We need a seven-axis collaborative robot arm for small shops that polish, load machines and do assembly. Their people work right beside it. They take hold near the tool to lead it through a job, and want to store points and work the gripper there without walking to a screen; someone will lean there with 200 N. It has to feel contact along the arm, not only at the tool, and show its mode to someone across the cell. Payload is 7 kg, reach 1,076 mm from the shoulder axis to the tool face, weight 29 kg at most. The wrist should also come within 250 mm of the shoulder. I want 150 deg/s at the big joints, 200 at the wrist, and 0.05 mm repeatability. If the power goes, it holds 7 kg in any pose.

It runs on 48 V from our cabinet, in polishing dust and splashes, so IP54 and no cables outside. It bolts to our cell stand: four M8 threads on a 118 mm square, two 6 mm dowels 132 mm apart on the square's centreline, and a central hole of 80 to 120 mm where the cable comes up. Tools mount to ISO 9409-1-50-4-M6, and grippers bring up to two eight-pole M8 plugs for 24 V. The stop functions need category 3, PL d.

Plan on 1,000 a year at a mid-market price: cost matters, but not at the expense of feel. A bad joint must be replaceable at the customer's. We machine, weld and assemble in house, and can buy any sort of casting, forging, extrusion, sheet work, moulding, composites, finishing, electronics and drive parts.

# The design

**What each joint has to hold**

The worst pose is the arm stretched level with 7 kg at the flange. The load alone gives J2 7 × 9.81 × 1.076 = 74 N m. With estimated link masses the total is about 170 N m at J2, 72 at J4 and 14 at J6. J3 is worst with the upper arm level and the forearm out sideways: a little over 80 N m. These figures set the drives. The same 170 N m tilts the J1 bearing and the base.

**Seven axes, with the elbow set aside**

Roll and pitch axes alternate. From J2 to J4 is 450 mm along the arm, from J4 to J6 455, and the flange lies 139 beyond J6. J4 stands 50 off both roll axes and J7 stands 90 off J6, so the greatest reach is 452.8 + 457.7 + 165.6 = 1,076 mm.

An in-line elbow would be simpler. But the necks on either side are 120 and 109 mm across, and 150 mm from the elbow they would touch at a fold of 138 degrees. The wrist would then stay about 320 mm from the shoulder. With the 50 mm offset J4 folds to 170 degrees, and the J6 axis comes within 179 mm of the J2 axis.

**Feeling contact in every joint**

A force sensor at the wrist feels nothing at the elbow. Motor current is cheap, but at a gear efficiency of 0.7 J2 loses 170 / 0.7 - 170 = 73 N m to friction, which would hide a push of 68 N at the flange. So every joint gets a torque sensor after its gear.

The sensor is a 42CrMo4 steel disc with eight spokes. At J1 and J2 these are 4 mm thick and 14 tall: a spoke is (14/4)² = 12 times stiffer against tilt than against torque, so the disc also carries the link's bending without a second bearing. Two separate gauge bridges serve two processors. The dust seal runs on the link's side of the sensor, so it is a PTFE foil lip that drags only 0.05 N m at J1.

**One drive layout in four sizes**

A planetary gearbox with 3 arcmin of play would move the flange 0.9 mm. Strain wave gears have practically none, are short, and come with a crossed roller bearing.

| Joints | Needs, N m | Motor, N m × ratio × 0.7 | Rated / peak, N m |
|---|---|---|---|
| J1, J2 | 170 at J2 | 2.1 × 121 × 0.7 = 178 | 178 / 459 |
| J3, J4 | just over 80 | 1.25 × 101 × 0.7 = 88 | 87 / 204 |
| J5, J6 | 14 | 0.45 × 101 × 0.7 = 32 | 31 / 70 |
| J7 | load up to 146 mm off axis | 0.27 × 101 × 0.7 = 19 | 10 / 36 |

For continuous duty I allow 16 kPa of shear at the air gap. At J2 that gives 2π × 33.75² × 22 mm³ × 16 kPa = 2.5 N m, above the 2.1 needed. J7's small motor gives only 0.19 N m by this sum, but its joint's 10 N m needs 0.14.

The stock size 32 gear is 142 mm across. With the same wall it would widen the shoulder joint from 136 to 152 mm, so I order its teeth with a 126 mm flange and a bearing for 430 N m of tilt.

Brakes sit on the motor shafts and hold 315, 131 and 32 N m at the joints. Each joint has an encoder on the motor and one on the output. Seventeen bits at J2 would resolve 0.05 mm at the flange; the output's 19 bits resolve 0.013.

**A skin that carries the load**

The forearm's waist is about 66 by 42 mm. A frame inside a 2.5 mm cover with 1 mm of air would shrink to 59 by 35 and keep about 0.6 of the bending stiffness at the same wall. So the links are their own skin: A356 with 4 mm walls.

They are closed, curved hollows, so they need sand cores, which high-pressure die casting would damage. Milling from solid would waste most of the metal. Gravity die casting suits 1,000 a year, and only the ends, the cap and hatch openings and their holes are machined.

Each drive screws into a seat in its link, or in the base for J1. At J1 and J2, 28 M3 screws in steel inserts hold 28 × 4.2 kN × 0.15 × 60 mm = 1,060 N m against the 459 peak. The neighbouring link's neck slides over an output ring and is clamped by radial screws, because no driver reaches down a curved neck to axial ones. Rolled stainless band halves hide these screws; at J7 a collar does.

**The tool end and the hand**

A turned ring carries the ISO flange, two M8 sockets and a wedge-shaped handle reaching 86 mm from the tool axis. The handle has twelve keys and a drag button on either side. Its shell is moulded PC-ABS on a milled aluminium bracket. A 200 N push on the outer keys acts 26 mm outside the ring: 5.2 N m, or about 350 N on each of the bracket's two M4 screws.

Six moulded caps close the pitch joints. Their tinted rings light up by mode, three on each side of the arm.

**Cables down the middle**

The cable enters through an M23 connector under the base. Three loose cores and a bus run from board to board through the drives' hollow tubes, lined to 12 or 9 mm; the 48 V core ends at J7. They are free to twist along the tube and the link. Each core has its own small plug, so finished leads pass the liners. The torque sensor's lead lies in a coil that winds with the joint.

**Bought parts**

Gear sets, frameless motors, brakes, bearings, code rings and readers, gauges, seals, connectors and fasteners are bought. The turned drive parts, castings, covers and boards are made to our drawings.

**Assembly and service**

Each drive is built and tested on the bench with its leads, then screwed into its seat, followed by its torque sensor. Links go on from the base outward; each is screwed radially and its band closed. The handle's key tail is locked in its socket before the shell slides home. Caps go on last. To change a drive, the fitter opens its band (at J7 the collar) and neck, unplugs its leads under the nearest covers, takes off the torque sensor and lifts the drive out whole. J1's supply is plugged under the base, so for that drive the arm first comes off its stand.

**Against the brief**

- Payload: not shown yet. On estimated masses J2 runs at 95% of its rating and J3 at 92%, so both sums must be redone with weighed parts before release. J2 accelerates on peak torque when stretched, and a load centred well beyond the flange must be lighter.
- Reach: met, 1,076 mm.
- Mass: missed. The estimate is 31.1 kg against 29, and stronger brakes will add to it. Magnesium castings would be a third lighter, but dearer and less stiff. A question to the buyer: may the arm weigh over 31 kg?
- Close work: met, 179 mm between the axes.
- Speed: the axes are set to 180 and 225 deg/s. At 150, J2's motor gives 2.1 × 317 rad/s = 665 W of its 700. To be tested.
- Repeatability: to be tested.
- Holding without power: met at every joint. The brakes' 315, 131 and 32 N m exceed the 170, just over 80 and 14 that load and arm need.
- Leading by hand, with keys for points and gripper: met by the handle; how lightly the arm follows is to be tested.
- 200 N at the handle: met for the bracket, whose M4 screws take 350 N each, where those in the necks clamp with 4 kN; the 2 mm shell is to be tested. Missed with the loaded arm stretched out: with the handle turned outward its outer keys are 1.1 m from J2, and leaning down there adds 200 × 1.1 = 220 N m to J2's 170. A bearing for 350 would fall short of these 170 + 220 = 390 at J1, so it is ordered for 430, a tenth more because the link masses are estimates. But with the power off J2's brake slips at 315, J4's at 131 and J6's at 32. So that the arm can't sink under someone, before release the brakes of J2 to J6 must hold load and push together in any pose. Their sizes, and whether gears, torque sensors and the other bearings must follow, are to be worked out; it costs mass and part of J2's last 5%.
- Contact: met from the upper arm outward, except for pushes straight through the axes. The shoulder link feels only pushes that turn J1. The lightest push that is felt is to be tested. Before people work beside the arm, the force of a bump and on a hand caught in the folding elbow must be measured against ISO/TS 15066.
- Visible mode: rings on both sides; legibility across a cell to be tested.
- IP54: foam seals, O-rings and lips at covers and running gaps, but only close metal fits at the necks; to be tested. If the necks leak, they need sealant or an O-ring.
- 48 V, no outside cables, stand and tool face: met. The base has four M8 holes on a 118 mm square and two 6 mm dowel holes 132 apart; the flange has four M6 threads on a 50 mm circle and a 63 mm pilot.
- M8 sockets: met. They fit and give 24 V. A four-core lead would leave half of a gripper's eight poles dead, so eight cores run from each socket to the tool board, in a 2.4 mm lead with a plug of its own.
- Stop: category 3 structure; PL d still to be worked out, and with it whether the handle needs an enabling switch and a stop button, as it has neither.
- Joint change on site: met as a module, for J1 with the arm off its stand; the arm is then zeroed again.
- Price: not costed.

The model doesn't have the changes required before release yet: it still has the brakes that slip at 315, 131 and 32 N m, and no hard stops.

Other weak spots: the joint ranges are held only by the controller, without hard stops. A joint whose brake is freed from the pendant can turn too far and tear its leads, so stops must be added before release. The gear maker must confirm the special size 32 unit and its 430 N m of tilt. The motors need a heat run. The thick J1 seat in the base is hard to feed, so the first castings need an X-ray.

design.py (build123d, millimetres) builds the pieces and their assembly, and ends with product, the parts list, where each made piece names the folder of its shop programs. Its other words: bodies: what moves as one, the first standing still; joins: how the copies of a body hold; joints: a tree, each at 0 in the pose drawn; couples: gears, screws, belts and cables; cables: drawn only; order: each copy with the way it comes from, and how far; show: about six seconds of the product at work; stands: false if it is held, hung or bolted down; mounted: what a wall, door or bench holds; part_of: the larger machine; yearly: how many are made in a year; spec: the ratings, loads, sizes and flows of such a product; drives: what moves each axis; tools: tool points with their payload; unit: two parts of one bought reducer or screw; tolerances: datums, sizes and fits that matter, by piece. Part 1 of 4:

FILE: design.py
"""Seven-axis collaborative arm: 7 kg payload, 1076 mm reach, a torque sensor in every joint."""

import math
from bisect import bisect
from collections import defaultdict, namedtuple
from functools import cache, partial
from itertools import accumulate

from build123d import *


class Sizes:
    """A set of named sizes."""

    def __init__(self, **sizes):
        self.__dict__.update(sizes)


# ---------------------------------------------------------------- axes
J1_BAND, SHOULDER_HEIGHT = 135, 388  # above the mounting face
J3_BAND, UPPER_ARM_LENGTH = 212, 450  # from J2
J5_BAND, FOREARM_LENGTH = 163, 455  # from J4
ELBOW_OFFSET = 50  # J4 stands off both J3 and J5
WRIST_SIDE = 61  # the J6 band lies beside J5
WRIST_OFFSET = 90  # J7 stands off J6
J7_SEAM, FLANGE_REACH = 54, 139  # beyond J6
POSE_J2, POSE_J4, POSE_J6 = 33.5, -114.5, -30.5

# ---------------------------------------------------------------- bands and joint faces
BAND_W, BAND_T, BAND_GAP, BAND_SCREW_OFF = 12, 2, 0.2, 4.5
BAND_D = {"J1": 142, "J2": 136, "J3": 120, "J4": 120, "J5": 109, "J6": 109, "J7": 104}
RUNNING_GAP = 0.6
FACE = -BAND_W / 2 - RUNNING_GAP  # of the link that houses a drive, from the middle of the band
SEAL_FLOOR, NECK_END, SEAT_T = -10, 10, 10
TICK_D, TICK_DEPTH, TICK_L = 3, 0.7, 4  # zero marks beside each band
SLIP, WIDE_SLIP, BOND, LEAD_IN = 0.015, 0.045, 0.03, 0.4  # on the radius: pilot, pilot over 100 mm, bond line, chamfer
JOURNAL, PRESS, RUBBER_PRESS = 0.005, 0.025, 0.12  # tight on the radius: bearing seat k5, hubs and tubes, seals and grommets
DOWEL_TIGHT, DOWEL_PLAY, DOWEL_SLOT = 0.02, 0.15, 0.2  # a dowel's hole: under size where it holds the dowel; beside a pilot, over size or longer as a slot

# ---------------------------------------------------------------- caps
LOBE, OVAL = 0.085, 0.03  # of the rounded triangle
LARGE_CAP = Sizes(name="Shoulder", r=52, opening=40, screw_r=46)
MIDDLE_CAP = Sizes(name="Elbow", r=44, opening=33, screw_r=38)
SMALL_CAP = Sizes(name="Wrist", r=41, opening=30, screw_r=35)
RING_W, RING_H, CAP_H = 5, 5, 6
RING_FLOOR, RING_LEDGE, RING_CATCH, CAP_SKIRT, CAP_UNDER, CAP_LIP = 2, 4.2, -2.5, 2.25, 4.2, 6
HOOK_W, HOOK_T, HOOK_BARB, HOOK_RAMP, HOOK_CREST, HOOK_TIP = 6, 1, 0.7, 0.5, -3.2, -4.5  # a cap comes off over the ramps at about 80 N; its seal pushes with 18 N
CAP_SEAL_W, CAP_SEAL_T, FACE_CORD, GROOVE_OFF, GROOVE_DEPTH = 2.5, 3, 1.5, 2, 1  # foam seals under cap, light ring and hatch, squeezed by 27 and 33%
LIGHT_BOARD_R, LIGHT_BOARD_T, LIGHT_BOARD_Z, LIGHT_SCREW_Y = 22, 1, -2.3, 12

# ---------------------------------------------------------------- links
# A link's origin is the middle of its pitch joint's band. Y runs to its cap, and its roll joint lies at z = -length.
# Its neck has rows (z, x0, x1, y0, y1, fullness of the inner side); its barrel runs from the diameter of that band to the cap at y = depth.
# Its throat is scooped: a crease runs up the neck, and swings round each cheek to the band, which it meets so many degrees off the throat toward +X and -X.
WALL, THROAT, NOSE = 4, 5, 30
NECK_CREASE, CREASE_FADE = 68, 14  # degrees off the throat on the neck; its run-out at the band
CHEEK_RISE, CHEEK_SPAN, SCOOP_SPAN = 0.27, 7, 3  # in steps between a section's points
SHOULDER = Sizes(name="Shoulder link", roll="J1", pitch="J2", length=SHOULDER_HEIGHT - J1_BAND, axis=(0, 0), depth=110, cap=LARGE_CAP, cap_turn=0, crown=2.6, blend=35, fair=13, scoop=(88, 88), swing=26,
                 rows=[(-254, -71, 71, -71, 71, 2), (-152, -71, 71, -71, 71, 2), (-122, -65, 65, -35, 63, 2.3), (-92, -59, 59, 12, 66, 2.8), (-62, -56, 56, 17, 86, 3.2), (-30, -54, 54, 19, 106, 3.2), (0, -50, 50, 19, 108, 3)])
UPPER_ARM = Sizes(name="Upper arm", roll="J3", pitch="J2", length=J3_BAND, axis=(0, 0), depth=123, cap=LARGE_CAP, cap_turn=0, crown=2.4, blend=35, fair=11, scoop=(88, 88), swing=26,
                  rows=[(-212, -60, 60, -60, 60, 2), (-160, -60, 60, -60, 60, 2), (-126, -57, 57, -24, 64, 2.3), (-92, -53, 53, 4, 81, 2.8), (-62, -51, 51, 12, 112, 3.2), (-30, -51, 51, 18, 132, 3.2), (0, -49, 49, 22, 128, 3)])
ELBOW = Sizes(name="Elbow link", roll="J3", pitch="J4", length=UPPER_ARM_LENGTH - J3_BAND, axis=(-ELBOW_OFFSET, 0), depth=98, cap=MIDDLE_CAP, cap_turn=30, crown=2.3, blend=30, fair=13, scoop=(72, 116), swing=48,
              rows=[(-239, -110, 10, -60, 60, 2), (-148, -110, 10, -60, 60, 2), (-118, -106, 8, -30, 63, 2.3), (-86, -97, 14, 4, 72, 2.7), (-56, -77, 29, 14, 86, 3), (-26, -58, 41, 16, 97, 3), (0, -44, 43, 19, 94, 3)])
ROOT = Sizes(name="Forearm root", roll="J5", pitch="J4", length=J5_BAND, axis=(-ELBOW_OFFSET, 0), depth=103, cap=MIDDLE_CAP, cap_turn=30, crown=2.3, blend=30, fair=9, scoop=(72, 116), swing=48,
             rows=[(-163, -104.5, 4.5, -54.5, 54.5, 2), (-130, -104.5, 4.5, -54.5, 54.5, 2), (-108, -105, 2, -33, 58, 2.3), (-84, -100, 6, -1, 67, 2.7), (-56, -81, 23, 13, 85, 3), (-26, -60, 40, 16, 99, 3), (0, -45, 45, 20, 98, 3)])
FOREARM = Sizes(name="Forearm", roll="J5", pitch="J6", length=FOREARM_LENGTH - J5_BAND, axis=(0, -WRIST_SIDE), depth=57, cap=SMALL_CAP, cap_turn=0, crown=2.1, blend=20, fair=7, scoop=(80, 80), swing=50,
                rows=[(-292, -54.5, 54.5, -115.5, -6.5, 2), (-198, -54.5, 54.5, -115.5, -6.5, 2), (-155, -44, 44, -52, 25, 2.3), (-112, -35, 35, 10, 53, 2.8), (-65, -33, 33, 10, 52, 2.8), (-30, -32, 32, 12, 57, 2.8), (0, -31, 31, 13, 53, 2.8)])
WRIST = Sizes(name="Wrist housing", roll="J7", pitch="J6", length=J7_SEAM - FACE, axis=(-WRIST_OFFSET, WRIST_SIDE), depth=117, cap=SMALL_CAP, cap_turn=0, crown=2.2, blend=12, fair=7,
              rows=[(-70, -142, -38, 9, 113, 2), (-36, -142, -38, 9, 113, 2), (-8, -138, -27, 9, 113, 2), (28, -131, -24, 12, 110, 2), (68, -122, -40, 22, 100, 2)])
LINKS = (SHOULDER, UPPER_ARM, ELBOW, ROOT, FOREARM, WRIST)
WRIST_TOP, WRIST_FLAT_R, WRIST_EDGE = 63, 35, 13
HATCH_X, HATCH_R, HATCH_T, HATCH_PLAY, HATCH_OPENING, HATCH_SCREW_R, HATCH_LIP = -80, 32, 2, 0.2, 23, 28, 8  # reaches the plugs of J7

# ---------------------------------------------------------------- base
PLATE_W, PLATE_T, PLATE_CORNER, PLATE_FILLET = 144, 19, 15, 2
PLATE_FALL = 1.5  # draft of its top, from the column to a corner
BOLT_SQUARE, BOLT_SEAT, SCALLOP_D, SCALLOP_R = 118, 13, 56, 102.5  # each corner is scalloped for its bolt
BASE_WALL, BASE_DOWEL_R = 4.5, 66
WELL_R, WELL_DEPTH, WELL_OPENING, WELL_LEDGE, WELL_SCREW_R = 60, 14, 51, 9, 55
COVER_R, COVER_T, INLET_D = WELL_R - 0.4, 2, 20  # the cable comes up the axis, through a hole of 80 to 120 in the stand
GASKET_T, GASKET_BORE_R, GASKET_HOLE = 1, 50.4, 3.2


# ---------------------------------------------------------------- drives
class Drive(Sizes):
    """One size of joint drive. Z is its axis, from the middle of the band toward the output."""

    def __init__(self, **sizes):
        super().__init__(**sizes)
        self.race_top = SEAL_FLOOR - 0.5
        self.hat_top = self.race_top - self.race_w
        self.hat_under = self.hat_top - HAT_T
        self.seat = self.hat_under - self.plate_t
        self.front = self.seat + self.motor_sunk  # the motor reaches so far past the seat into its housing's flange, and its front bearing lies in the flexspline
        self.stack_top = self.front - 1 - (self.motor_l - self.stack) / 2
        self.rear = self.front - self.motor_l - 2
        self.back = self.rear - REAR_T
        self.brake_end = self.back - BRAKE_L
        self.board_face = self.back - POST_L
        self.code_face = self.board_face + CODE_GAP
        self.ring_top = self.race_top + 1 + self.ring_w
        self.hub_top = self.ring_top + 2 * self.m + 0.6
        self.rim_top = self.hub_top + self.rim_t
        self.sensor_top = self.hub_top + self.gauge.height
        self.gauge_board = self.sensor_top + SPACER_H
        self.rear_r = self.housing_r - 2.4
        self.ring_bolt_r = self.ring_r - self.m
        self.rim_r = self.out_r - 2 * self.m - 0.5
        self.rim_bolt_r = (self.rim_r + self.out_r) / 2
        self.skirt_r = self.out_r + 0.8
        self.seal_r = self.skirt_r + 2.5
        self.mouth_r = max(self.gear_r + 0.4, self.out_r - 1)
        self.bearing, self.tube_r, self.post_r = self.shaft.bearing, self.shaft.tube_r, self.board.post_r
        self.shaft_r, self.bearing_r, self.bearing_w = (BEARINGS[self.bearing][k] / n for k, n in enumerate((2, 2, 1)))


BEARINGS = {"6805": (25, 37, 7, 28.8), "6803": (17, 26, 5, 19.9), "6702": (15, 21, 4, 16.8), "6701": (12, 18, 4, 13.8)}  # bore, outside, width, over the inner ring
HAT_T, REAR_T, BRAKE_L, BRAKE_EAR, POST_L, BOARD_T, SHAFT_SEAL_W, SHAFT_SEAL_H = 4, 6, 13, 3, 20, 1.6, 3.5, 4
DISC_FROM, DISC_T, DISC_AIR, DISC_PLAY = 2.15, 2, 0.15, 0.04  # the brake disc floats on the shaft's square
SQUARE_FROM, SQUARE_TO, SHAFT_END = 1.3, 5, 11.7  # behind the rear plate
MAGNET_W = {14: 0.34, 20: 0.24}  # in rotor radii, by the number of poles; 20 poles run in 24 slots, whose narrow tooth coils have short ends
ROTOR_HUB, ROTOR_WEB, ROTOR_RIM = 2.5, 4, 4  # a large rotor is hollowed from both ends
CODE_GAP, CODE_T, CODE_HUB, CODE_PAIRS, OUTPUT_CODE_R, MOTOR_CODE_R = 1.5, 1.8, 2.3, 32, 14.4, 21.8
OUTPUT_CODE_PROUD = 0.2  # the output's ring has the finer poles, and stands so much closer to its reader than the motor's
# A reader's pole width sets the radius of its ring's master track; the nonius track lies "tracks" further in.
OUTPUT_READER = Sizes(name="Output encoder reader", chip="iC-MU", package="DFN-16", body=(5, 5, 0.9), pole=1.28, tracks=3.6)
MOTOR_READER = Sizes(name="Motor encoder reader", chip="iC-MU200", package="QFN-48", body=(7, 7, 0.9), pole=2, tracks=4)
READERS = (OUTPUT_READER, MOTOR_READER)
SPACER_D, SPACER_H = 3.6, 1  # the sensor board stands on the rim, clear of spokes and hub
HAT_GROOVE = (0.5, 1.3, 0.8)  # for the O-ring in the flexspline's pilot: from the face, wide and deep
INSERT_M, INSERT_L, INSERT_SUNK = 5, 8, 0.2  # steel threads in the seats of J1 and J2
LIP_T = 0.2  # a PTFE foil that presses with 0.02 N/mm: at a friction of 0.1 it drags 0.05 N m at J1 and 0.02 N m at J7
FELT_T, FELT_SUNK, LINER_OUT, GAUGE_TURN, SPOKES, HUB_BOSS = 3, 1.5, 1, 125, 8, 1
POST_TURN, BRAKE_TURN, REAR_SCREW_TURN, MOTOR_LEAD_TURN, BRAKE_LEAD_TURN, THERMISTOR_TURN, READER_TURN = 60, 30, 90, 120, 236, 255, 270
LARGE_SHAFT = Sizes(name="large", bearing="6805", square=22, end_r=9.5, tube_r=7.5, tube_bearing="6702")
SMALL_SHAFT = Sizes(name="small", bearing="6803", square=15.4, end_r=7.5, tube_r=6, tube_bearing="6701")

# A socket with its plug: long, wide and high; the pitch of its contacts, their holes, and how far these lie behind the mouth; its lead or each of its cores.
# If it lies flat: how far the plug slides to come free, and how wide and high the plug is. Each power core has a plug of its own, so that every finished lead
# passes the joints' liners of 12 and 9: first the bus (7.9 across corners), then the sensor's lead (6.5), then the cores (5.8 or 4.7).
Plug = namedtuple("Plug", "length width height pitch hole behind lead rating travel plug", defaults=(0, None))
PLUGS = {"Power": Plug(15, 13, 5.6, 4, 2.3, 13, 2.6, "3 single-pole plugs, each with its own key, 4 pitch, 40 A", 5, (3.8, 4.4)),
         "Wrist power": Plug(11, 10, 5.4, 3.3, 1.7, 9, 1.8, "3 single-pole plugs, each with its own key, 3.3 pitch, 15 A", 4, (3, 3.6)),
         "Motor": Plug(5.6, 13.5, 8, 4, 2.3, 2.8, 2, "upright, 3 poles, 4 pitch, 40 A"), "Wrist motor": Plug(4.5, 10, 10, 3.3, 1.7, 2.25, 1.8, "upright, 3 poles, 3.3 pitch, 15 A"),
         "Bus": Plug(7, 9, 4.4, 1, 0, 5.6, 3, "6 poles, 1 pitch, 2 A", 3, (7, 3.6)), "Sensor": Plug(5.5, 7, 3, 1, 0, 4.1, 2, "5 poles, 1 pitch, 1 A", 2.5, (6, 2.6)),
         "Signal": Plug(5.5, 6, 3, 1, 0, 4.1, 2, "4 poles, 1 pitch, 1 A", 2.5, (5, 2.6)), "Outlet": Plug(7, 11, 4.4, 1, 0, 5.6, 2.4, "8 poles, 1 pitch, 2 A", 3, (9, 3.6)),
         "Brake": Plug(3, 5, 5, 1.25, 0, 1.5, 1.2, "upright, 2 poles, 1.25 pitch, 1 A"), "Foil": Plug(5, 12, 2, 1, 0, 4, 0.2, "for a flat tail, 7 poles, 1 pitch")}
PIN_L, PIN_PLAY = 1.4, 0.1  # reflow pins, which end inside the board
HEADER_PIN_L, HEADER_GAP = 6, 0.5  # the motors of J1 to J4 have a pin header, onto which the drive board slides as it goes on its posts
NOTCH_PLAY, NOTCH_CORNER, THERMISTOR_HOLE = 0.15, 2.6, 6  # the rear plate passes over the motor's header and plugs
BORE_CLIP_R, LINK_SOCKET = 10.2, (9.3, -3.5)
CLIP_FREE, CLIP_L, CLIP_WALL, CLIP_FLARE, CLIP_THROAT = 0.8, 2, 0.7, 0.35, 0.8  # a clip stands so far beyond its plug's travel; its throat in diameters of the lead
GROMMET_WALL, GROMMET_LIP = 1.2, 0.5  # covers the edge of the drive board's centre hole
COIL_OUT, COIL_TURNS, COIL_PITCH, COIL_CLEAR, COIL_END = 8, 2, 2.4, 3, 28  # the sensor's lead is coiled round the axis: outside the hub, above its bolts, and ending at that angle
LAMP_D, LAMP_LOOP, BASE_LOOP_Z, TOOL_LOOP_Z = 1.5, 17, 29, 34  # loops of slack behind caps, base cover and tool flange
TOOL_LOOP = (8.5, 17)  # the loops of the sockets' and the keys' leads: ahead of the plug, and wide
IN_BORE = {"bore power": (0.7, 205), "bore bus": (0.5, 355), "sensor": (1.2, 80)}  # off the axis in diameters of the lead, and at which angle
SINK_FROM, SINK_SHELF, SINK_GAP, SINK_H, PAD_T, FET_H = 22.3, 4, 7.8, 18, 1.2, 1  # the pad is squeezed to 1
BOARD_HOLE_R = 8
# amps: what the motor is rated for, and what goes on to the later joints at the rail's peak. A half bridge is a row along the radius, with its low transistor at bridge_r.
LARGE_BOARD = Sizes(name="large", r=47, post_r=42, amps=(15, 25), power="Power", motor="Motor", motor_r=42.5, bridge_r=27, bridge_pitch=(7.4, 8), fet=(6, 5), sink=Sizes(foot=36, leg=8))
MIDDLE_BOARD = Sizes(name="middle", r=38, post_r=34, amps=(8, 19), power="Power", motor="Motor", motor_r=33.5, bridge_r=23.5, bridge_pitch=(4.5, 6.5), fet=(3.3, 3.3), sink=Sizes(foot=28.5, leg=7))
SMALL_BOARD = Sizes(name="small", r=28.5, post_r=24.5, amps=(4, 7), power="Wrist power", motor="Wrist motor", motor_r=25, bridge_r=15.5, bridge_pitch=(4.5, 5.5), sink=None)
# By friction alone the hubs of the torque sensors hold 700, 360 and 103 N m, about one and a half times the drives' peak.
# Their spokes are thin and tall: they give to torque, and take the stretched arm's bending moment at under 80 MPa.
LARGE_GAUGE = Sizes(name="large", r=53, height=14, bore_r=24, hub_r=36, bolt_r=30.5, bolts=12, m=6, bolt_l=25, window_r=43, window_w=12)
MIDDLE_GAUGE = Sizes(name="middle", r=45, height=11, bore_r=16, hub_r=27, bolt_r=22, bolts=12, m=5, bolt_l=20, window_r=34, window_w=12)
SMALL_GAUGE = Sizes(name="small", r=35, height=9, bore_r=10.5, hub_r=19.5, bolt_r=15.5, bolts=8, m=4, bolt_l=16, window_r=26, window_w=11)
SIZE_32 = Drive(size=32, ratio=120, rated=178, peak=459, watts=700, motor_nm=2.1, brake_nm=2.6, out_r=62, m=4, bolts=12, per_gap=2, pin=6, rim_t=8, spoke=4,
                gear_r=63, bolt_r=60, gear_m=3, gear_bolts=28, gear_bolt_l=35, inserts=True, seat_pin=(4, 12), race_r=51.5, hat_r=57, flex_r=40.5, ring_r=52.5, ring_bolts=16, race_w=21, ring_w=15, plate_t=5,
                housing_r=50, motor_r=47, motor_l=31, motor_sunk=5, stack=22, rotor_r=33.5, poles=20, brake_r=35.5, shaft=LARGE_SHAFT, board=LARGE_BOARD, gauge=LARGE_GAUGE, grams=(150, 440, 545, 385, 290, 560, 275, 250))
SIZE_25 = Drive(size=25, ratio=100, rated=87, peak=204, watts=400, motor_nm=1.25, brake_nm=1.3, out_r=54.5, m=4, bolts=8, per_gap=2, pin=6, rim_t=7, spoke=3.5,
                gear_r=55, bolt_r=51, gear_m=4, gear_bolts=12, gear_bolt_l=30, inserts=False, seat_pin=(3, 8), race_r=43.5, hat_r=44, flex_r=31.5, ring_r=43, ring_bolts=12, race_w=16.5, ring_w=12, plate_t=4.5,
                housing_r=41, motor_r=38, motor_l=27, motor_sunk=5, stack=19, rotor_r=27, poles=20, brake_r=28, shaft=LARGE_SHAFT, board=MIDDLE_BOARD, gauge=MIDDLE_GAUGE, grams=(150, 335, 345, 230, 120, 330, 180, 150))
SIZE_17 = Drive(size=17, ratio=100, rated=31, peak=70, watts=180, motor_nm=0.45, brake_nm=0.32, out_r=47, m=3, bolts=8, per_gap=2, pin=4, rim_t=5, spoke=3,
                gear_r=40, bolt_r=37, gear_m=3, gear_bolts=12, gear_bolt_l=25, inserts=False, seat_pin=(3, 8), race_r=29.5, hat_r=30, flex_r=21.5, ring_r=30, ring_bolts=8, race_w=13.5, ring_w=10, plate_t=4,
                housing_r=33, motor_r=30, motor_l=18, motor_sunk=0, stack=11, rotor_r=21, poles=20, brake_r=19.5, shaft=SMALL_SHAFT, board=SMALL_BOARD, gauge=SMALL_GAUGE, grams=(90, 185, 125, 98, 42, 130, 80, 70))
SIZE_14 = Drive(size=14, ratio=100, rated=10, peak=36, watts=100, motor_nm=0.27, brake_nm=0.32, out_r=42, m=3, bolts=8, per_gap=1, pin=4, rim_t=5, spoke=2,
                gear_r=35, bolt_r=32, gear_m=3, gear_bolts=8, gear_bolt_l=20, inserts=False, seat_pin=(3, 8), race_r=24.5, hat_r=24, flex_r=17.5, ring_r=26, ring_bolts=6, race_w=11.5, ring_w=10, plate_t=4,
                housing_r=29, motor_r=25, motor_l=18, motor_sunk=0, stack=8, rotor_r=15, poles=14, brake_r=19.5, shaft=SMALL_SHAFT, board=SMALL_BOARD, gauge=SMALL_GAUGE, grams=(80, 105, 75, 82, 25, 100, 25, 70))
DRIVES = {"J1": SIZE_32, "J2": SIZE_32, "J3": SIZE_25, "J4": SIZE_25, "J5": SIZE_17, "J6": SIZE_17, "J7": SIZE_14}
NECK_PIN_OUT, NECK_SLOT_PLAY = 3.2, 0.03  # a dowel stands out of the output ring, and clocks the neck by an open slot
COUPLING, COUPLING_OFF, COUPLING_UNDER = (24, 22, 7), 12.5, 19  # long, wide and high; from the pitch axis and from the cap
LUG_BARREL = (5, 0, 7)  # where the earth core enters
STRANDS = (-8, -4, 0, 6)  # across a coupling: 48 V, 0 V, earth, bus

# ---------------------------------------------------------------- tool end; z as for the J7 drive, the handle along X
COLLAR_L, TOOL_R, TOOL_LEDGE_R, TOOL_SCREW_R = 25.5, 48, 38, 43
FLANGE_Z = FLANGE_REACH - J7_SEAM + FACE
FLANGE_PILOT_D, FLANGE_PILOT_H, FLANGE_RECESS_D, FLANGE_RECESS_H, FLANGE_PCD = 63, 7, 31.5, 6, 50  # ISO 9409-1-50-4-M6
FLANGE_PLATE_T, FLANGE_SPIGOT = 5, 4
TOOL_END = FLANGE_Z - FLANGE_PILOT_H - FLANGE_PLATE_T
TOOL_BOARD_R, TOOL_POST_L = 30, 5
TOOL_SOCKET_Z, HANDLE_Z, COLLAR_SCREW_Z = 51, 47, 14
TOOL_SEAM, COLLAR_TICKS = (0.5, 0.3), (0, 90, 270)  # a fine line round the tool ring, through its sockets; marks on the collar, over handle and sockets
TOOL_SOCKET_M, TOOL_SOCKET_L, KEY_LEAD_HOLE = 10, 11, 4.5
HANDLE_WALL, HANDLE_GAP, HANDLE_ROWS = 2, 0.7, [(36, 58, 37), (50, 57.5, 35), (86, 56, 15)]  # x, width, height
BRACKET_H, BRACKET_X, BRACKET_SCREW = 26, 55, (8, 5.5)
HANDLE_RIBS = (-25, -18, 18, 25)  # they bear on the bracket
HANDLE_SEAL_T, FLANGE_CORD, FLANGE_GROOVE = 1, 1.5, (1.2, 2.1)  # foam under the handle's rim; the flange's O-ring, and how wide and deep it lies
TAIL_X, TAIL_SLOT = 58, (2, 10)  # the key foil covers the slot for its tail, which is 8 wide
UNDER_SCREW = (47, 22)  # x and y on the handle's underside
SHELF_X, SHELF_TOP, SHELF_T, SHELF_SCREW = 65, -3, 5, (60, 12)
KEY_BOARD, SWITCH = (56, 78, 46), (4.5, 3.5, 3)  # the board from, to and wide; a drag switch
HANDLE_SCREW_X, BUTTON_X, BUTTON_L, BUTTON_ROOT, BUTTON_TIP, BUTTON_SUNK = 46, 66, 27, 23, 11, 0.8
BUTTON_RIM, BUTTON_STEM, BUTTON_PLAY = 2.2, 4.9, 0.1
KEYPAD_L, KEYPAD_W, KEY_PITCH, KEY_SIZE, KEYPAD_X = 26, 46, (8.2, 11), (6.4, 8.6), 66

# ---------------------------------------------------------------- screws: pitch, clearance hole, cap head, key
METRIC = {2: (0.4, 2.4, 3.8, 1.5), 2.5: (0.45, 2.9, 4.5, 2), 3: (0.5, 3.4, 5.5, 2.5), 4: (0.7, 4.5, 7, 3), 5: (0.8, 5.5, 8.5, 4), 6: (1, 6.6, 10, 5), 8: (1.25, 9, 13, 6), 10: (1, 11, 16, 8)}  # M10 has the fine pitch
SUNK_HEAD, SUNK_BELOW = 2.24, 0.2  # ISO 10642


# ---------------------------------------------------------------- sketches and holes
Groove = namedtuple("Groove", "r z width depth")  # in a round face of radius r, from z upward
Notch = namedtuple("Notch", "turn floor mouth width corner")  # open outward, along the radius at that angle
Bore = namedtuple("Bore", "at along d depth tap tap_depth sink ream", defaults=(0, 0, 0, False))
UP, DOWN = Vector(0, 0, 1), Vector(0, 0, -1)
ON_FLOOR = (Align.CENTER, Align.CENTER, Align.MIN)


def polar(r, angle, z=0):
    return Vector(r * math.cos(math.radians(angle)), r * math.sin(math.radians(angle)), z)


def circle_of(r, count, z, start=0):
    return [polar(r, start + 360 * k / count, z) for k in range(count)]


def inward(at):
    return Vector(-at.X, -at.Y, 0).normalized()


def tapped(at, along, m, length):
    """A thread of that length, drilled two pitches deeper."""
    return Bore(at, along, round(m - METRIC[m][0], 2 if m < 3 else 1), length + 2 * METRIC[m][0], m, length)


def tapped_through(at, along, m, wall):
    return tapped(at, along, m, wall + 2 * METRIC[m][0] + 0.2)


def clear(at, along, m, length):
    return Bore(at, along, METRIC[m][1], length)


def sunk(at, along, m, length):
    return Bore(at, along, METRIC[m][1], length, sink=SUNK_HEAD * m + 2 * SUNK_BELOW)


def reamed(at, along, d, length):
    return Bore(at, along, d, length, ream=True)


def moved(plane, holes):
    return [h._replace(at=plane.from_local_coords(h.at), along=plane.from_local_coords(h.along) - plane.origin) for h in holes]


def chamfered(corners):
    """A closed outline of corners (r, z) or (r, z, chamfer), with the chamfers put in."""
    points = []
    for before, corner, after in zip(corners[-1:] + corners, corners, corners[1:] + corners[:1]):
        steps = [(other, corner[2] / math.dist(corner[:2], other[:2])) for other in (before, after)] if len(corner) > 2 else [(corner, 0)]
        points += [(corner[0] + (other[0] - corner[0]) * t, corner[1] + (other[1] - corner[1]) * t) for other, t in steps]
    return points


def half_section(corners):
    """The sketch that is revolved about Z."""
    return Face(Wire.make_polygon([(r, 0, z) for r, z in chamfered(corners)]))


def ring_section(r0, r1, z0, z1, edge=0):
    return half_section([(r, z, edge)[:3 if edge else 2] for r, z in ((r0, z0), (r1, z0), (r1, z1), (r0, z1))])


def drilled(holes):
    """What the drills, taps and countersinks take away."""
    cutters = []
    for h in holes:
        r = h.d / 2
        mouth = [(h.sink / 2 + 0.3, -0.3), (r, h.sink / 2 - r)] if h.sink else [(h.tap / 2, -0.3), (h.tap / 2, h.tap_depth), (r, h.tap_depth)] if h.tap else [(r, -0.3)]
        section = half_section([(0, -0.3), *mouth, (r, h.depth), (0, h.depth + 0.6 * r)])
        cutters.append(Plane(h.at, z_dir=h.along) * Rot(0, 0, 37) * Solid.revolve(section, 360, Axis.Z))
    return cutters


def groove_section(g):
    return ring_section(g.r - g.depth, g.r + 0.5, g.z, g.z + g.width)


def notch_outline(n, z):
    face = Face(Wire.make_polygon([(x, side * n.width / 2, z) for x, side in ((n.floor, -1), (n.mouth + n.corner + 1, -1), (n.mouth + n.corner + 1, 1), (n.floor, 1))]))
    return (face.fillet_2d(n.corner, face.vertices()) if n.corner else face).rotate(Axis.Z, n.turn)


def cord_groove(plane, opening):
    r = opening + GROOVE_OFF
    return plane * Solid.revolve(ring_section(r - FACE_CORD / 2, r + FACE_CORD / 2, -GROOVE_DEPTH, 0.5), 360, Axis.Z)


def rod(plane, r, z0, z1):
    return Solid.make_cylinder(r, z1 - z0, plane.offset(z0))


# ---------------------------------------------------------------- sculpted skins
def faired(rows, window=9):
    """The rows at every millimetre of their first size, with the corners between them rounded off."""
    table = []
    for a, b in zip(rows, rows[1:]):
        table += [[u + (v - u) * k / (b[0] - a[0]) for u, v in zip(a[1:], b[1:])] for k in range(b[0] - a[0])]
    for _ in range(3):
        padded = [table[0]] * window + table + [table[-1]] * window
        table = [[sum(column) / len(column) for column in zip(*padded[k:k + 2 * window + 1])] for k in range(len(table))]

    def at(z):
        k, part = divmod(min(max(z - rows[0][0], 0), len(table) - 1.001), 1)
        return [u + (v - u) * part for u, v in zip(table[int(k)], table[int(k) + 1])]
    return at


def lobes(angle):
    """How far a cap's rounded triangle stands off its mean circle; the angle counts from its tip."""
    return LOBE * math.cos(3 * angle) + OVAL * math.cos(2 * angle)


def barrel_r(link, y, angle):
    """A barrel is round at its band, and turns into the cap's rounded triangle."""
    s, band_r = min(max(y - BAND_W / 2, 0) / (link.depth - BAND_W / 2), 1.6) ** link.crown, BAND_D[link.pitch] / 2
    return max(band_r + (link.cap.r - band_r) * s, 15) * (1 + min(s, 1.5) * lobes(angle))


def flesh(link):
    """How far a point lies outside a link: its neck and its barrel, run together by a blend."""
    row, turn = faired(link.rows, link.fair), math.radians(link.cap_turn)

    def neck(x, y, z):
        x0, x1, y0, y1, full = row(z)
        u, v = (2 * x - x0 - x1) / (x1 - x0), (2 * y - y0 - y1) / (y1 - y0)
        n = 2 + (full - 2) * (1 - v / (math.hypot(u, v) + 1e-9)) / 2
        end = max(z - link.rows[-1][0], -link.length - z, 0) / NOSE
        return (math.sqrt((abs(u) ** n + abs(v) ** n) ** (2 / n) + end ** 3) - 1) * (x1 - x0 + y1 - y0) / 4

    def barrel(x, y, z):
        r = barrel_r(link, y, math.atan2(-x, -z) - turn)
        return math.sqrt(x * x + z * z + r * r * (max(y - link.depth, -4 - y, 0) / NOSE) ** 3) - r

    def blended(x, y, z):
        a, b = neck(x, y, z), barrel(x, y, z)
        blend = THROAT + link.blend * (math.tanh(max(y, 0) / 25) * math.tanh(max(z + link.length + FACE, 0) / 20)) ** 2
        return min(a, b) - max(blend - abs(a - b), 0) ** 3 / (6 * blend * blend)

    def outside(x, y, z):  # the blend runs out where the cap begins
        if y <= 0:
            return blended(x, y, z)
        rim = link.cap.r * (1 + lobes(math.atan2(-x, -z) - turn)) / (math.hypot(x, z) + 1e-9)
        return blended(x, y, z) - min(y / link.depth, 1.05) ** 4 * (2 * rim / (1 + rim * rim)) ** 12 * blended(x * rim, link.depth, z * rim)
    return outside


def outline(outside, centre, u, v, count, creases):
    """Points round the section of a link by the plane through centre along u and v. The first and the middle one lie on the creases."""
    fine = []
    for k in range(3 * count + 1):
        a = math.radians(120 * k / count)
        way, near, far = [p * math.cos(a) + q * math.sin(a) for p, q in zip(u, v)], 0, 6
        while outside(*(c + far * w for c, w in zip(centre, way))) < 0:
            near, far = far, far + 6
        for _ in range(10):
            middle = (near + far) / 2
            near, far = (middle, far) if outside(*(c + middle * w for c, w in zip(centre, way))) < 0 else (near, middle)
        fine.append([c + near * w for c, w in zip(centre, way)])
    run = [0, *accumulate(map(math.dist, fine, fine[1:]))]
    shift, spread = (creases[0] - creases[1]) / 2, (creases[0] + creases[1]) / 2 - 90
    turns = [90 + 360 * k / count + shift + spread * math.cos(math.tau * k / count) for k in range(count)]
    spots = [(bisect(run, s := run[-1] * (turn % 360) / 360), s) for turn in turns]
    return [Vector(*(p + (q - p) * (s - run[i - 1]) / (run[i] - run[i - 1]) for p, q in zip(fine[i - 1], fine[i]))) for i, s in spots]


def creased_spline(points, swells):
    """A closed curve through the points, in two halves: the back and the throat. Each cheek swells gently toward the crease between them, and falls off in a hollow scoop."""
    n, p, halves = len(points) // 2, points * 2, []
    way = lambda k: (p[k + 1] - p[k - 1]) * 2 / 3 - (p[k + 2] - p[k - 2]) / 12
    cheek, scoop = lambda k: math.cos(math.pi / 2 * min(k / CHEEK_SPAN, 1)) ** 2, lambda k: max(1 - k / SCOOP_SPAN, 0) ** 3
    for start, (a, b), fall, slope in ((0, swells, cheek, 0), (n, swells[::-1], scoop, 3 / SCOOP_SPAN)):
        through = [p[start + k] + a * fall(k) + b * fall(n - k) for k in range(n + 1)]
        halves.append(Edge.make_spline(through, [way(start) - a * slope, way(start + n) * 1.01 + b * slope], parameters=list(range(n + 1)), scale=False))
    return Wire(halves)


@cache
def sections(link):
    """Sections from the roll joint up the neck, which fan round the throat to the pitch joint."""
    outside, rings = flesh(link), []
    throat, fan, ease = -BAND_D[link.pitch] / 2 - 8, 130, 40
    first, last = -link.length - throat, fan * math.pi / 2
    centre, count = Vector(*link.axis, -link.length), 42
    for k in range(count + 1):
        s = first + (last - first) * k / count
        bent = max(s, 0) + max(ease - abs(s), 0) ** 2 / (4 * ease)
        hinge, across = Vector(0, -2, throat + s - bent), Vector(0, math.cos(bent / fan), math.sin(bent / fan))
        centre = hinge + Vector(centre.X, 0, 0) + across * (centre - hinge).dot(across)
        creases = [NECK_CREASE + (turn - NECK_CREASE) * math.tanh((math.degrees(bent / fan) / link.swing) ** 2) for turn in link.scoop]
        rings.append(outline(outside, tuple(centre), tuple(-across), (1, 0, 0), 40, creases))
        centre = sum(rings[-1], Vector()) / len(rings[-1])
    return rings


def wrist_skin(wall):
    """Two crossed barrels, run together by a fillet."""
    turns, row = [math.tau * k / 24 + 0.2 for k in range(24)], faired(WRIST.rows, WRIST.fair)
    ring = lambda points: Wire([Edge.make_spline(points, periodic=True, parameters=list(range(25)))])
    pitch = [ring([(DOWN * (barrel_r(WRIST, y, a - math.pi / 2) - wall)).rotate(Axis.Y, math.degrees(a) - 90) + (0, y, 0) for a in turns]) for y in range(0, WRIST.depth + 10, 14)]
    roll = [ring([((x0 + x1) / 2 - ((x1 - x0) / 2 - wall) * math.cos(a), (y0 + y1) / 2 - ((y1 - y0) / 2 - wall) * math.sin(a), z) for a in turns]) for z in range(-66, 67, 12) for x0, x1, y0, y1, _ in [row(z)]]
    barrels = Solid.make_loft(pitch).fuse(Solid.make_loft(roll)).solid()
    return barrels.fillet(WRIST.blend + wall, [edge for edge in barrels.edges() if -WRIST_OFFSET < edge.bounding_box().min.X and edge.bounding_box().max.X < 0])


@cache
def skin(link, wall=0):
    """The loft through a link's sections; with wall, the room inside it."""
    if link is WRIST:
        return wrist_skin(wall)
    rings, wires = sections(link), []
    for i, ring in enumerate(rings):
        before, after = rings[max(i - 1, 0)], rings[min(i + 1, len(rings) - 1)]
        normals = [(ring[(k + 1) % len(ring)] - ring[k - 1]).cross(after[k] - before[k]).normalized() for k in range(len(ring))]
        points = [point - normal * wall for point, normal in zip(ring, normals)]
        rise = 0 if wall else CHEEK_RISE * (ring[1] - ring[0]).length
        swells = [normals[k] * rise * math.tanh((max(ring[k].Y - BAND_W / 2, 0) / CREASE_FADE) ** 2) for k in (0, len(ring) // 2)]
        if i in (0, len(rings) - 1):  # the two end sections are flat
            middle = sum(points, Vector()) / len(points)
            way = Vector(0, 1, 0) if i else Vector(0, 0, 1)
            points = [p - way * (p - middle).dot(way) for p in points]
        wires.append(creased_spline(points, swells))
    return Solid.make_loft(wires)


# ---------------------------------------------------------------- castings
# An end of a casting either houses a drive or sits on a drive's output. Its plane is that drive's.
End = namedtuple("End", "joint houses plane mark")
HOUSED_IN = {"J2": SHOULDER, "J3": ELBOW, "J4": ELBOW, "J5": FOREARM, "J6": WRIST, "J7": WRIST}  # J1 lies in the base
IN_THROAT, NECK_PIN_TURN = {"J2": (60, 120), "J4": (90, 135)}, 108  # between these angles no driver reaches a neck screw
EARTHED = ("J2", "J4")  # their output links house no drive board, and have an earth stud
BASE_TURN = 45  # the base parts across two corners of its plate
BASE_END = End("J1", True, Plane((0, 0, J1_BAND), polar(1, -BASE_TURN), UP), polar(1, -BASE_TURN))
HATCH = Plane((HATCH_X, WRIST_SIDE, WRIST_TOP), (1, 0, 0), UP)


def tip_of(link):
    return DOWN.rotate(Axis.Y, link.cap_turn)


def cap_plane(link):
    return Plane((0, link.depth, 0), tip_of(link), (0, 1, 0))


def ends(link):
    """Its roll end and its pitch end."""
    roll, pitch, front = HOUSED_IN.get(link.roll) is link, HOUSED_IN[link.pitch] is link, Vector(1, 0, 0)
    across = (0, 1, 0) if link in (SHOULDER, ELBOW, FOREARM) else front
    return (End(link.roll, roll, Plane((*link.axis, -link.length), across, DOWN if roll else UP), Vector(0, -1, 0) if link is WRIST else front),
            End(link.pitch, pitch, Plane((0, 0, 0), tip_of(link) if pitch else front, (0, -1 if pitch else 1, 0)), front))


def tick_at(end):
    """Where the cutter of the zero mark enters the rim."""
    return end.plane.origin + end.mark * (BAND_D[end.joint] / 2 + TICK_D / 2 - TICK_DEPTH) + end.plane.z_dir * (FACE if end.houses else BAND_W / 2)


def dowel_at(d, z):
    return polar(d.bolt_r, 180, z)


def gear_bolts(d, z):
    """Tightened to 4.2 kN (M3 in steel inserts), 4.5 kN (M4) or 3.3 kN (M3), they hold 1060, 410, 220 and 125 N m at a friction of 0.15, and two thirds of that if greasy."""
    return circle_of(d.bolt_r, d.gear_bolts, z, 180 / d.gear_bolts)


def neck_turns(d):
    """The places between the sensor's rim bolts; the first is the dowel's."""
    turns = [360 / d.bolts * (k + (step + 1) / (d.per_gap + 1)) for k in range(d.bolts) for step in range(d.per_gap)]
    first = turns.index(min(turns, key=lambda turn: abs(turn - NECK_PIN_TURN)))
    return turns[first:] + turns[:first]


def neck_screws(d, r, joint=None):
    """Radial screws clamp a neck on its output ring with 4 kN (M4) or 2.2 kN (M3) each. Less what closes the pilot's play, and at a friction of 0.2,
    they hold 760 N m at J2, 420 at J4, 240 at J5 and 80 at J7 without slip."""
    low, high = IN_THROAT.get(joint, (0, 0))
    return [polar(r, turn) for turn in neck_turns(d)[1:] if not low < turn < high]


def neck_pin(d):
    return polar(d.out_r, neck_turns(d)[0])


def neck_slot(d, r):
    """The slot and its depth. The pilot centres a neck, the shoulder stops it, and this only clocks it: any ring fits any link."""
    return Notch(neck_turns(d)[0], d.out_r - d.pin, r, d.pin + NECK_SLOT_PLAY, 0), BAND_W / 2 + d.pin / 2 + 0.5


def band_screws(diameter, r):
    off = math.degrees(2 * BAND_SCREW_OFF / diameter)
    return [polar(r, angle) for angle in (off, 180 - off, 180 + off, -off)]


def end_bore(end):
    """A seat has the lip seal's recess, room for the gear and an H7 pilot; a neck has one H7 bore."""
    d = DRIVES[end.joint]
    if end.houses:
        return [(0, FACE + 1), (d.seal_r + LEAD_IN + 1, FACE + 1), (d.seal_r, FACE - LEAD_IN), (d.seal_r, SEAL_FLOOR), (d.mouth_r, SEAL_FLOOR), (d.mouth_r, d.seat),
                (d.housing_r, d.seat, LEAD_IN), (d.housing_r, d.seat - SEAT_T - 1), (0, d.seat - SEAT_T - 1)]
    return [(0, -BAND_W / 2 - 1), (d.out_r + LEAD_IN + 1, -BAND_W / 2 - 1), (d.out_r, -BAND_W / 2 + LEAD_IN), (d.out_r, NECK_END + 1), (0, NECK_END + 1)]


def end_holes(end):
    d, neck_r = DRIVES[end.joint], BAND_D[end.joint] / 2 - BAND_T
    if end.houses:
        threads = [tapped_through(at, DOWN, INSERT_M if d.inserts else d.gear_m, SEAT_T) for at in gear_bolts(d, d.seat)]
        return moved(end.plane, [*threads, reamed(dowel_at(d, d.seat), DOWN, d.seat_pin[0], 9.5 - d.plate_t)])
    wall = neck_r - d.out_r + 1
    return moved(end.plane, [*(sunk(at, inward(at), d.m, wall) for at in neck_screws(d, neck_r, end.joint)), *(tapped(at, inward(at), 2, wall) for at in band_screws(BAND_D[end.joint], neck_r))])


def cap_holes(link):
    return moved(cap_plane(link), [tapped(at, DOWN, 2, 3.7) for at in circle_of(link.cap.screw_r, 3, 0)])


def hatch_holes():
    return moved(HATCH, [tapped(at, DOWN, 2, 3.9) for at in circle_of(HATCH_SCREW_R, 3, -HATCH_T)])


def wrist_crown(stock):
    """What is taken off the J7 barrel to give it a flat top with a rounded edge."""
    with BuildSketch(Plane.XZ) as section:
        with BuildLine():
            edge = CenterArc((WRIST_FLAT_R, -WRIST_EDGE), WRIST_EDGE, 90, -55)
            Polyline(edge @ 1, (WRIST_FLAT_R + 20, -WRIST_EDGE / 2), (WRIST_FLAT_R + 20, 50), (0, 50), (0, stock), *[(WRIST_FLAT_R, stock)] * bool(stock), edge @ 0)
        make_face()
    return HATCH * Solid.revolve(section.sketch.face(), 360, Axis.Z)


def link_outside(link, stock=0):
    """The skin, cut square at the joints and the cap, with a neck for each band."""
    roll, pitch = ends(link)
    rim = lambda end: -FACE - stock if end.houses else BAND_W / 2 - stock / 2
    crown = wrist_crown(stock)
    with BuildPart() as outside:
        add(skin(link))
        add(rod(cap_plane(link), 2 * link.cap.r, stock, 80), mode=Mode.SUBTRACT)
        add(rod(Plane(roll.plane.origin), BAND_D[link.roll] / 2 + 3, -50, rim(roll)), mode=Mode.SUBTRACT)
        add(rod(Plane.ZX, BAND_D[link.pitch] / 2 + 3, -50, rim(pitch)), mode=Mode.SUBTRACT)
        if link is WRIST:
            add(crown, mode=Mode.SUBTRACT)
        for end in (roll, pitch):
            if not end.houses:
                add(rod(end.plane, BAND_D[end.joint] / 2 - BAND_T + stock * 0.75, -BAND_W / 2 - stock, BAND_W / 2 + 1))
    return outside.part

def link_room(link):
    """What the core leaves hollow: all but the wall, the seats, the necks and the lip under the cap."""
    with BuildPart() as room:
        add(skin(link, WALL))
        add(Solid.make_box(400, 200 + link.depth - CAP_LIP, 400 + (WRIST_TOP - HATCH_LIP if link is WRIST else 100), Plane((-200, -200, -400))), mode=Mode.INTERSECT)
        for end in ends(link):
            span = (DRIVES[end.joint].seat - SEAT_T, 50) if end.houses else (-50, NECK_END)
            add(rod(end.plane, BAND_D[end.joint] / 2 - 1, *span), mode=Mode.SUBTRACT)
    return room.part.solids().sort_by(SortBy.VOLUME)[-1]


def make_link(link):
    outside, room = link_outside(link), link_room(link)
    with BuildPart() as casting:
        add(outside)
        add(room, mode=Mode.SUBTRACT)
        cuts = [cap_plane(link) * Solid.revolve(half_section([(0, 1), (link.cap.opening + LEAD_IN + 1, 1), (link.cap.opening, -LEAD_IN), (link.cap.opening, -CAP_LIP - 1), (0, -CAP_LIP - 1)]), 360, Axis.Z)]
        cuts.append(cord_groove(cap_plane(link), link.cap.opening))
        holes = cap_holes(link)
        for end in ends(link):
            cuts.append(end.plane * Solid.revolve(half_section(end_bore(end)), 360, Axis.Z))
            cuts.append(rod(Plane(tick_at(end), end.mark, end.plane.z_dir * (-1 if end.houses else 1)), TICK_D / 2, -TICK_L, TICK_L))
            holes += end_holes(end)
            if not end.houses:
                slot, depth = neck_slot(DRIVES[end.joint], BAND_D[end.joint] / 2 - BAND_T)
                cuts.append(end.plane * Solid.extrude(notch_outline(slot, depth - BAND_W / 2), DOWN * (depth + 1)))
        if link is WRIST:
            cuts += [rod(HATCH, HATCH_R, -HATCH_T, 1), rod(HATCH, HATCH_OPENING, -HATCH_LIP - 1, 1), cord_groove(HATCH.offset(-HATCH_T), HATCH_OPENING)]
            holes += hatch_holes()
        add(cuts + drilled(holes), mode=Mode.SUBTRACT)
    return casting.part


def make_shoulder_link():
    return make_link(SHOULDER)


def make_upper_arm():
    return make_link(UPPER_ARM)


def make_elbow_link():
    return make_link(ELBOW)


def make_forearm_root():
    return make_link(ROOT)


def make_forearm():
    return make_link(FOREARM)


def make_wrist_housing():
    return make_link(WRIST)


def base_bolts(z):
    return circle_of(BOLT_SQUARE / math.sqrt(2), 4, z)


def base_under_holes():
    """Four M8 bolts and two dowels to the stand, and the screws of the cover."""
    return [*(clear(at, UP, 8, BOLT_SEAT + 1) for at in base_bolts(0)), *(reamed(at, UP, 6, 9) for at in circle_of(BASE_DOWEL_R, 2, 0, BASE_TURN)),
            *(tapped(at.rotate(Axis.Z, -BASE_TURN), UP, 3, 6) for at in cover_screws(WELL_DEPTH))]


def base_outside(stock=0):
    with BuildPart() as outside:
        with BuildSketch(Plane.XY.offset(-stock)):
            RectangleRounded(PLATE_W, PLATE_W, PLATE_CORNER, rotation=BASE_TURN)
        extrude(amount=PLATE_T + stock)
        column_r = BAND_D["J1"] / 2
        revolve(half_section([(column_r, PLATE_T), (SCALLOP_R, PLATE_T - PLATE_FALL), (SCALLOP_R, PLATE_T + 1), (column_r, PLATE_T + 1)]), Axis.Z, mode=Mode.SUBTRACT)
        revolve(half_section([(0, 1), (column_r + 0.8, 1), (column_r + 0.8, PLATE_T), (column_r, PLATE_T + PLATE_FILLET), (column_r, J1_BAND + FACE + stock), (0, J1_BAND + FACE + stock)]), Axis.Z)
    return outside.part


def base_room():
    r, floor, roof = BAND_D["J1"] / 2 - BASE_WALL, WELL_DEPTH + WELL_LEDGE, J1_BAND + SIZE_32.seat - SEAT_T
    return Solid.revolve(half_section([(0, floor), (r, floor, 3), (r, roof, 3), (0, roof)]), 360, Axis.Z)


def make_base():
    outside = base_outside()
    with BuildPart() as base:
        add(outside)
        add(base_room(), mode=Mode.SUBTRACT)
        add(BASE_END.plane * Solid.revolve(half_section(end_bore(BASE_END)), 360, Axis.Z), mode=Mode.SUBTRACT)
        add([rod(Plane.XY, WELL_R, -1, WELL_DEPTH), rod(Plane.XY, WELL_OPENING, 0, WELL_DEPTH + WELL_LEDGE + 1)], mode=Mode.SUBTRACT)
        add([rod(Plane(at), SCALLOP_D / 2, 0, PLATE_T) for at in circle_of(SCALLOP_R, 4, BOLT_SEAT)], mode=Mode.SUBTRACT)
        add(rod(Plane(tick_at(BASE_END), z_dir=DOWN), TICK_D / 2, -TICK_L, TICK_L), mode=Mode.SUBTRACT)
        add(drilled(end_holes(BASE_END) + base_under_holes()), mode=Mode.SUBTRACT)
    return base.part


# ---------------------------------------------------------------- covers, bands and caps
def cover_screws(z):
    return circle_of(WELL_SCREW_R, 6, z, 30)


def make_base_cover():
    with BuildPart() as cover:
        with BuildSketch():
            Circle(COVER_R)
            with Locations(*cover_screws(0)):
                Circle(METRIC[3][1] / 2, mode=Mode.SUBTRACT)
            Circle(INLET_D / 2 + 0.2, mode=Mode.SUBTRACT)
        extrude(amount=COVER_T)
    return cover.part


def make_base_gasket():
    with BuildPart() as gasket:
        with BuildSketch():
            Circle(COVER_R)
            Circle(GASKET_BORE_R, mode=Mode.SUBTRACT)
            with Locations(*cover_screws(0)):
                Circle(GASKET_HOLE / 2, mode=Mode.SUBTRACT)
        extrude(amount=GASKET_T)
    return gasket.part


def wrist_hatch_holes():
    return [sunk(at, DOWN, 2, HATCH_T + 1) for at in circle_of(HATCH_SCREW_R, 3, HATCH_T)]


def make_wrist_hatch():
    with BuildPart() as hatch:
        Cylinder(HATCH_R - HATCH_PLAY, HATCH_T, align=ON_FLOOR)
        add(drilled(wrist_hatch_holes()), mode=Mode.SUBTRACT)
    return hatch.part


def band_holes(diameter):
    return [sunk(at, inward(at), 2, BAND_T + 1) for at in band_screws(diameter, diameter / 2)[:2]]


def band_gap_angle(diameter):
    return math.degrees(BAND_GAP / diameter)


def make_band(diameter):
    """Half a band; it hides the screws that hold a link on its drive."""
    gap, half = band_gap_angle(diameter), (BAND_W - BAND_GAP) / 2
    with BuildPart() as band:
        revolve(ring_section(diameter / 2 - BAND_T, diameter / 2, -half, half).rotate(Axis.Z, gap), Axis.Z, 180 - 2 * gap)
        add(drilled(band_holes(diameter)), mode=Mode.SUBTRACT)
    return band.part


def triangle(cap, inset, z):
    """A cap's rounded triangle, its tip along X."""
    turns = [math.tau * k / 24 for k in range(24)]
    return Face(Wire([Edge.make_spline([polar(cap.r * (1 + lobes(a)) - inset, math.degrees(a), z) for a in turns[1:] + turns[:1]], periodic=True, parameters=list(range(25)))]))


def make_light_ring(cap):
    with BuildPart() as ring:
        loft([triangle(cap, 0.3, 0), triangle(cap, 1.7, RING_H * 0.55), triangle(cap, RING_W - 1, RING_H)])
        loft([triangle(cap, RING_W + 0.1, RING_FLOOR), triangle(cap, RING_W, RING_H + 1)], mode=Mode.SUBTRACT)
        bore = cap.opening - RING_LEDGE
        revolve(half_section([(0, 0), (bore + 1.6, 0), (bore + 1.4, RING_CATCH), (0, RING_CATCH)]), Axis.Z)  # takes the hooks, and the light of the LEDs
        revolve(half_section([(0, RING_CATCH), (bore + 0.05, RING_CATCH), (bore, 0), (bore + 0.03, RING_FLOOR - 0.5), (bore + 0.7, RING_FLOOR + 0.2), (0, RING_FLOOR + 0.2)]), Axis.Z, mode=Mode.SUBTRACT)
        with PolarLocations(cap.screw_r, 3):
            Hole(METRIC[2][1] / 2)
    return ring.part


def hook_r(cap):
    return cap.opening - RING_LEDGE - 0.1


def hook_window(cap):
    """The gap in the skirt through which a slide shapes a hook's barb."""
    r, half = hook_r(cap), HOOK_W / 2 + 0.3
    sides = [Wire.make_polygon([(x, -w, low), (x, w, low), (x, w, high), (x, -w, high)]) for x, w, low, high in ((r - 1, half, HOOK_CREST, CAP_UNDER + 0.05), (r + 59, half + 2, HOOK_CREST - 1, CAP_UNDER + 1))]
    return Solid.make_loft(sides, ruled=True) - rod(Plane.XY, r, -CAP_H, CAP_H)


def make_cap(cap):
    r, catch = hook_r(cap), RING_CATCH + 0.08
    taper = Solid.extrude(Face(Wire.make_polygon([(0, side * w, z) for side, w, z in ((-1, HOOK_W / 2, CAP_H), (1, HOOK_W / 2, CAP_H), (1, HOOK_W / 2 - 0.5, -CAP_H), (-1, HOOK_W / 2 - 0.5, -CAP_H))])), (cap.r, 0, 0))
    hook = half_section([(r - HOOK_T - 0.15, CAP_UNDER + 0.5), (r - HOOK_T, HOOK_TIP), (r - 0.1, HOOK_TIP), (r + HOOK_BARB, HOOK_CREST), (r + HOOK_BARB, catch - HOOK_RAMP), (r, catch), (r, CAP_UNDER + 0.5)])
    with BuildPart() as lid:
        loft([triangle(cap, RING_W + 0.3, CAP_SKIRT), triangle(cap, RING_W + 0.4, RING_H + 0.2), triangle(cap, RING_W + 2, CAP_H)], ruled=True)
        loft([triangle(cap, RING_W + 1.8, RING_FLOOR - 1), triangle(cap, RING_W + 2, CAP_UNDER)], mode=Mode.SUBTRACT)
        for turn in range(0, 360, 90):
            add(hook_window(cap).rotate(Axis.Z, turn), mode=Mode.SUBTRACT)
            add((Solid.revolve(hook.rotate(Axis.Z, -10), 20, Axis.Z) & taper).rotate(Axis.Z, turn))
        with Locations(*((0, y, LIGHT_BOARD_Z + LIGHT_BOARD_T) for y in (-LIGHT_SCREW_Y, LIGHT_SCREW_Y))):  # bosses for the light board
            Cone(2.2, 2.3, 6, align=ON_FLOOR)
            Cone(0.9, 0.83, 6, align=ON_FLOOR, mode=Mode.SUBTRACT)
    return lid.part


def make_light_board():
    with BuildPart() as board:
        with BuildSketch():
            Circle(LIGHT_BOARD_R)
            with GridLocations(0, 2 * LIGHT_SCREW_Y, 1, 2):
                Circle(1.2, mode=Mode.SUBTRACT)
        extrude(amount=LIGHT_BOARD_T)
    return board.part


# ---------------------------------------------------------------- made pieces of a drive
def motor_housing_section(d):
    shoulder, seal_r, bore = d.front + d.bearing_w, d.shaft_r + SHAFT_SEAL_W, d.motor_r + BOND
    boss_top, spigot_top, pilot_end = shoulder + 1 + SHAFT_SEAL_H, d.hat_top - 1.2, d.seat - SEAT_T + 1
    return [(d.shaft_r + 2.3, shoulder), (d.bearing_r + SLIP, shoulder), (d.bearing_r + SLIP, d.front, LEAD_IN), (d.motor_r - 1.5, d.front), (d.motor_r - 1.5, d.stack_top), (bore, d.stack_top), (bore, d.rear), (d.rear_r, d.rear), (d.rear_r, d.back, LEAD_IN),
            (d.housing_r - 0.3, d.back, LEAD_IN), (d.housing_r - 0.3, pilot_end - 1), (d.housing_r - SLIP, pilot_end), (d.housing_r - SLIP, d.seat), (d.gear_r, d.seat, LEAD_IN), (d.gear_r, d.hat_under, LEAD_IN),
            (d.hat_r - SLIP, d.hat_under), (d.hat_r - SLIP, spigot_top, 0.3), (d.bearing_r + 2.5, spigot_top), (d.bearing_r + 2.5, boss_top, LEAD_IN), (seal_r, boss_top, LEAD_IN), (seal_r, shoulder + 1), (d.shaft_r + 2.3, shoulder + 1)]


def rear_screws(d, r):
    return circle_of(r, 3, d.back + REAR_T / 2 + 0.2, REAR_SCREW_TURN)
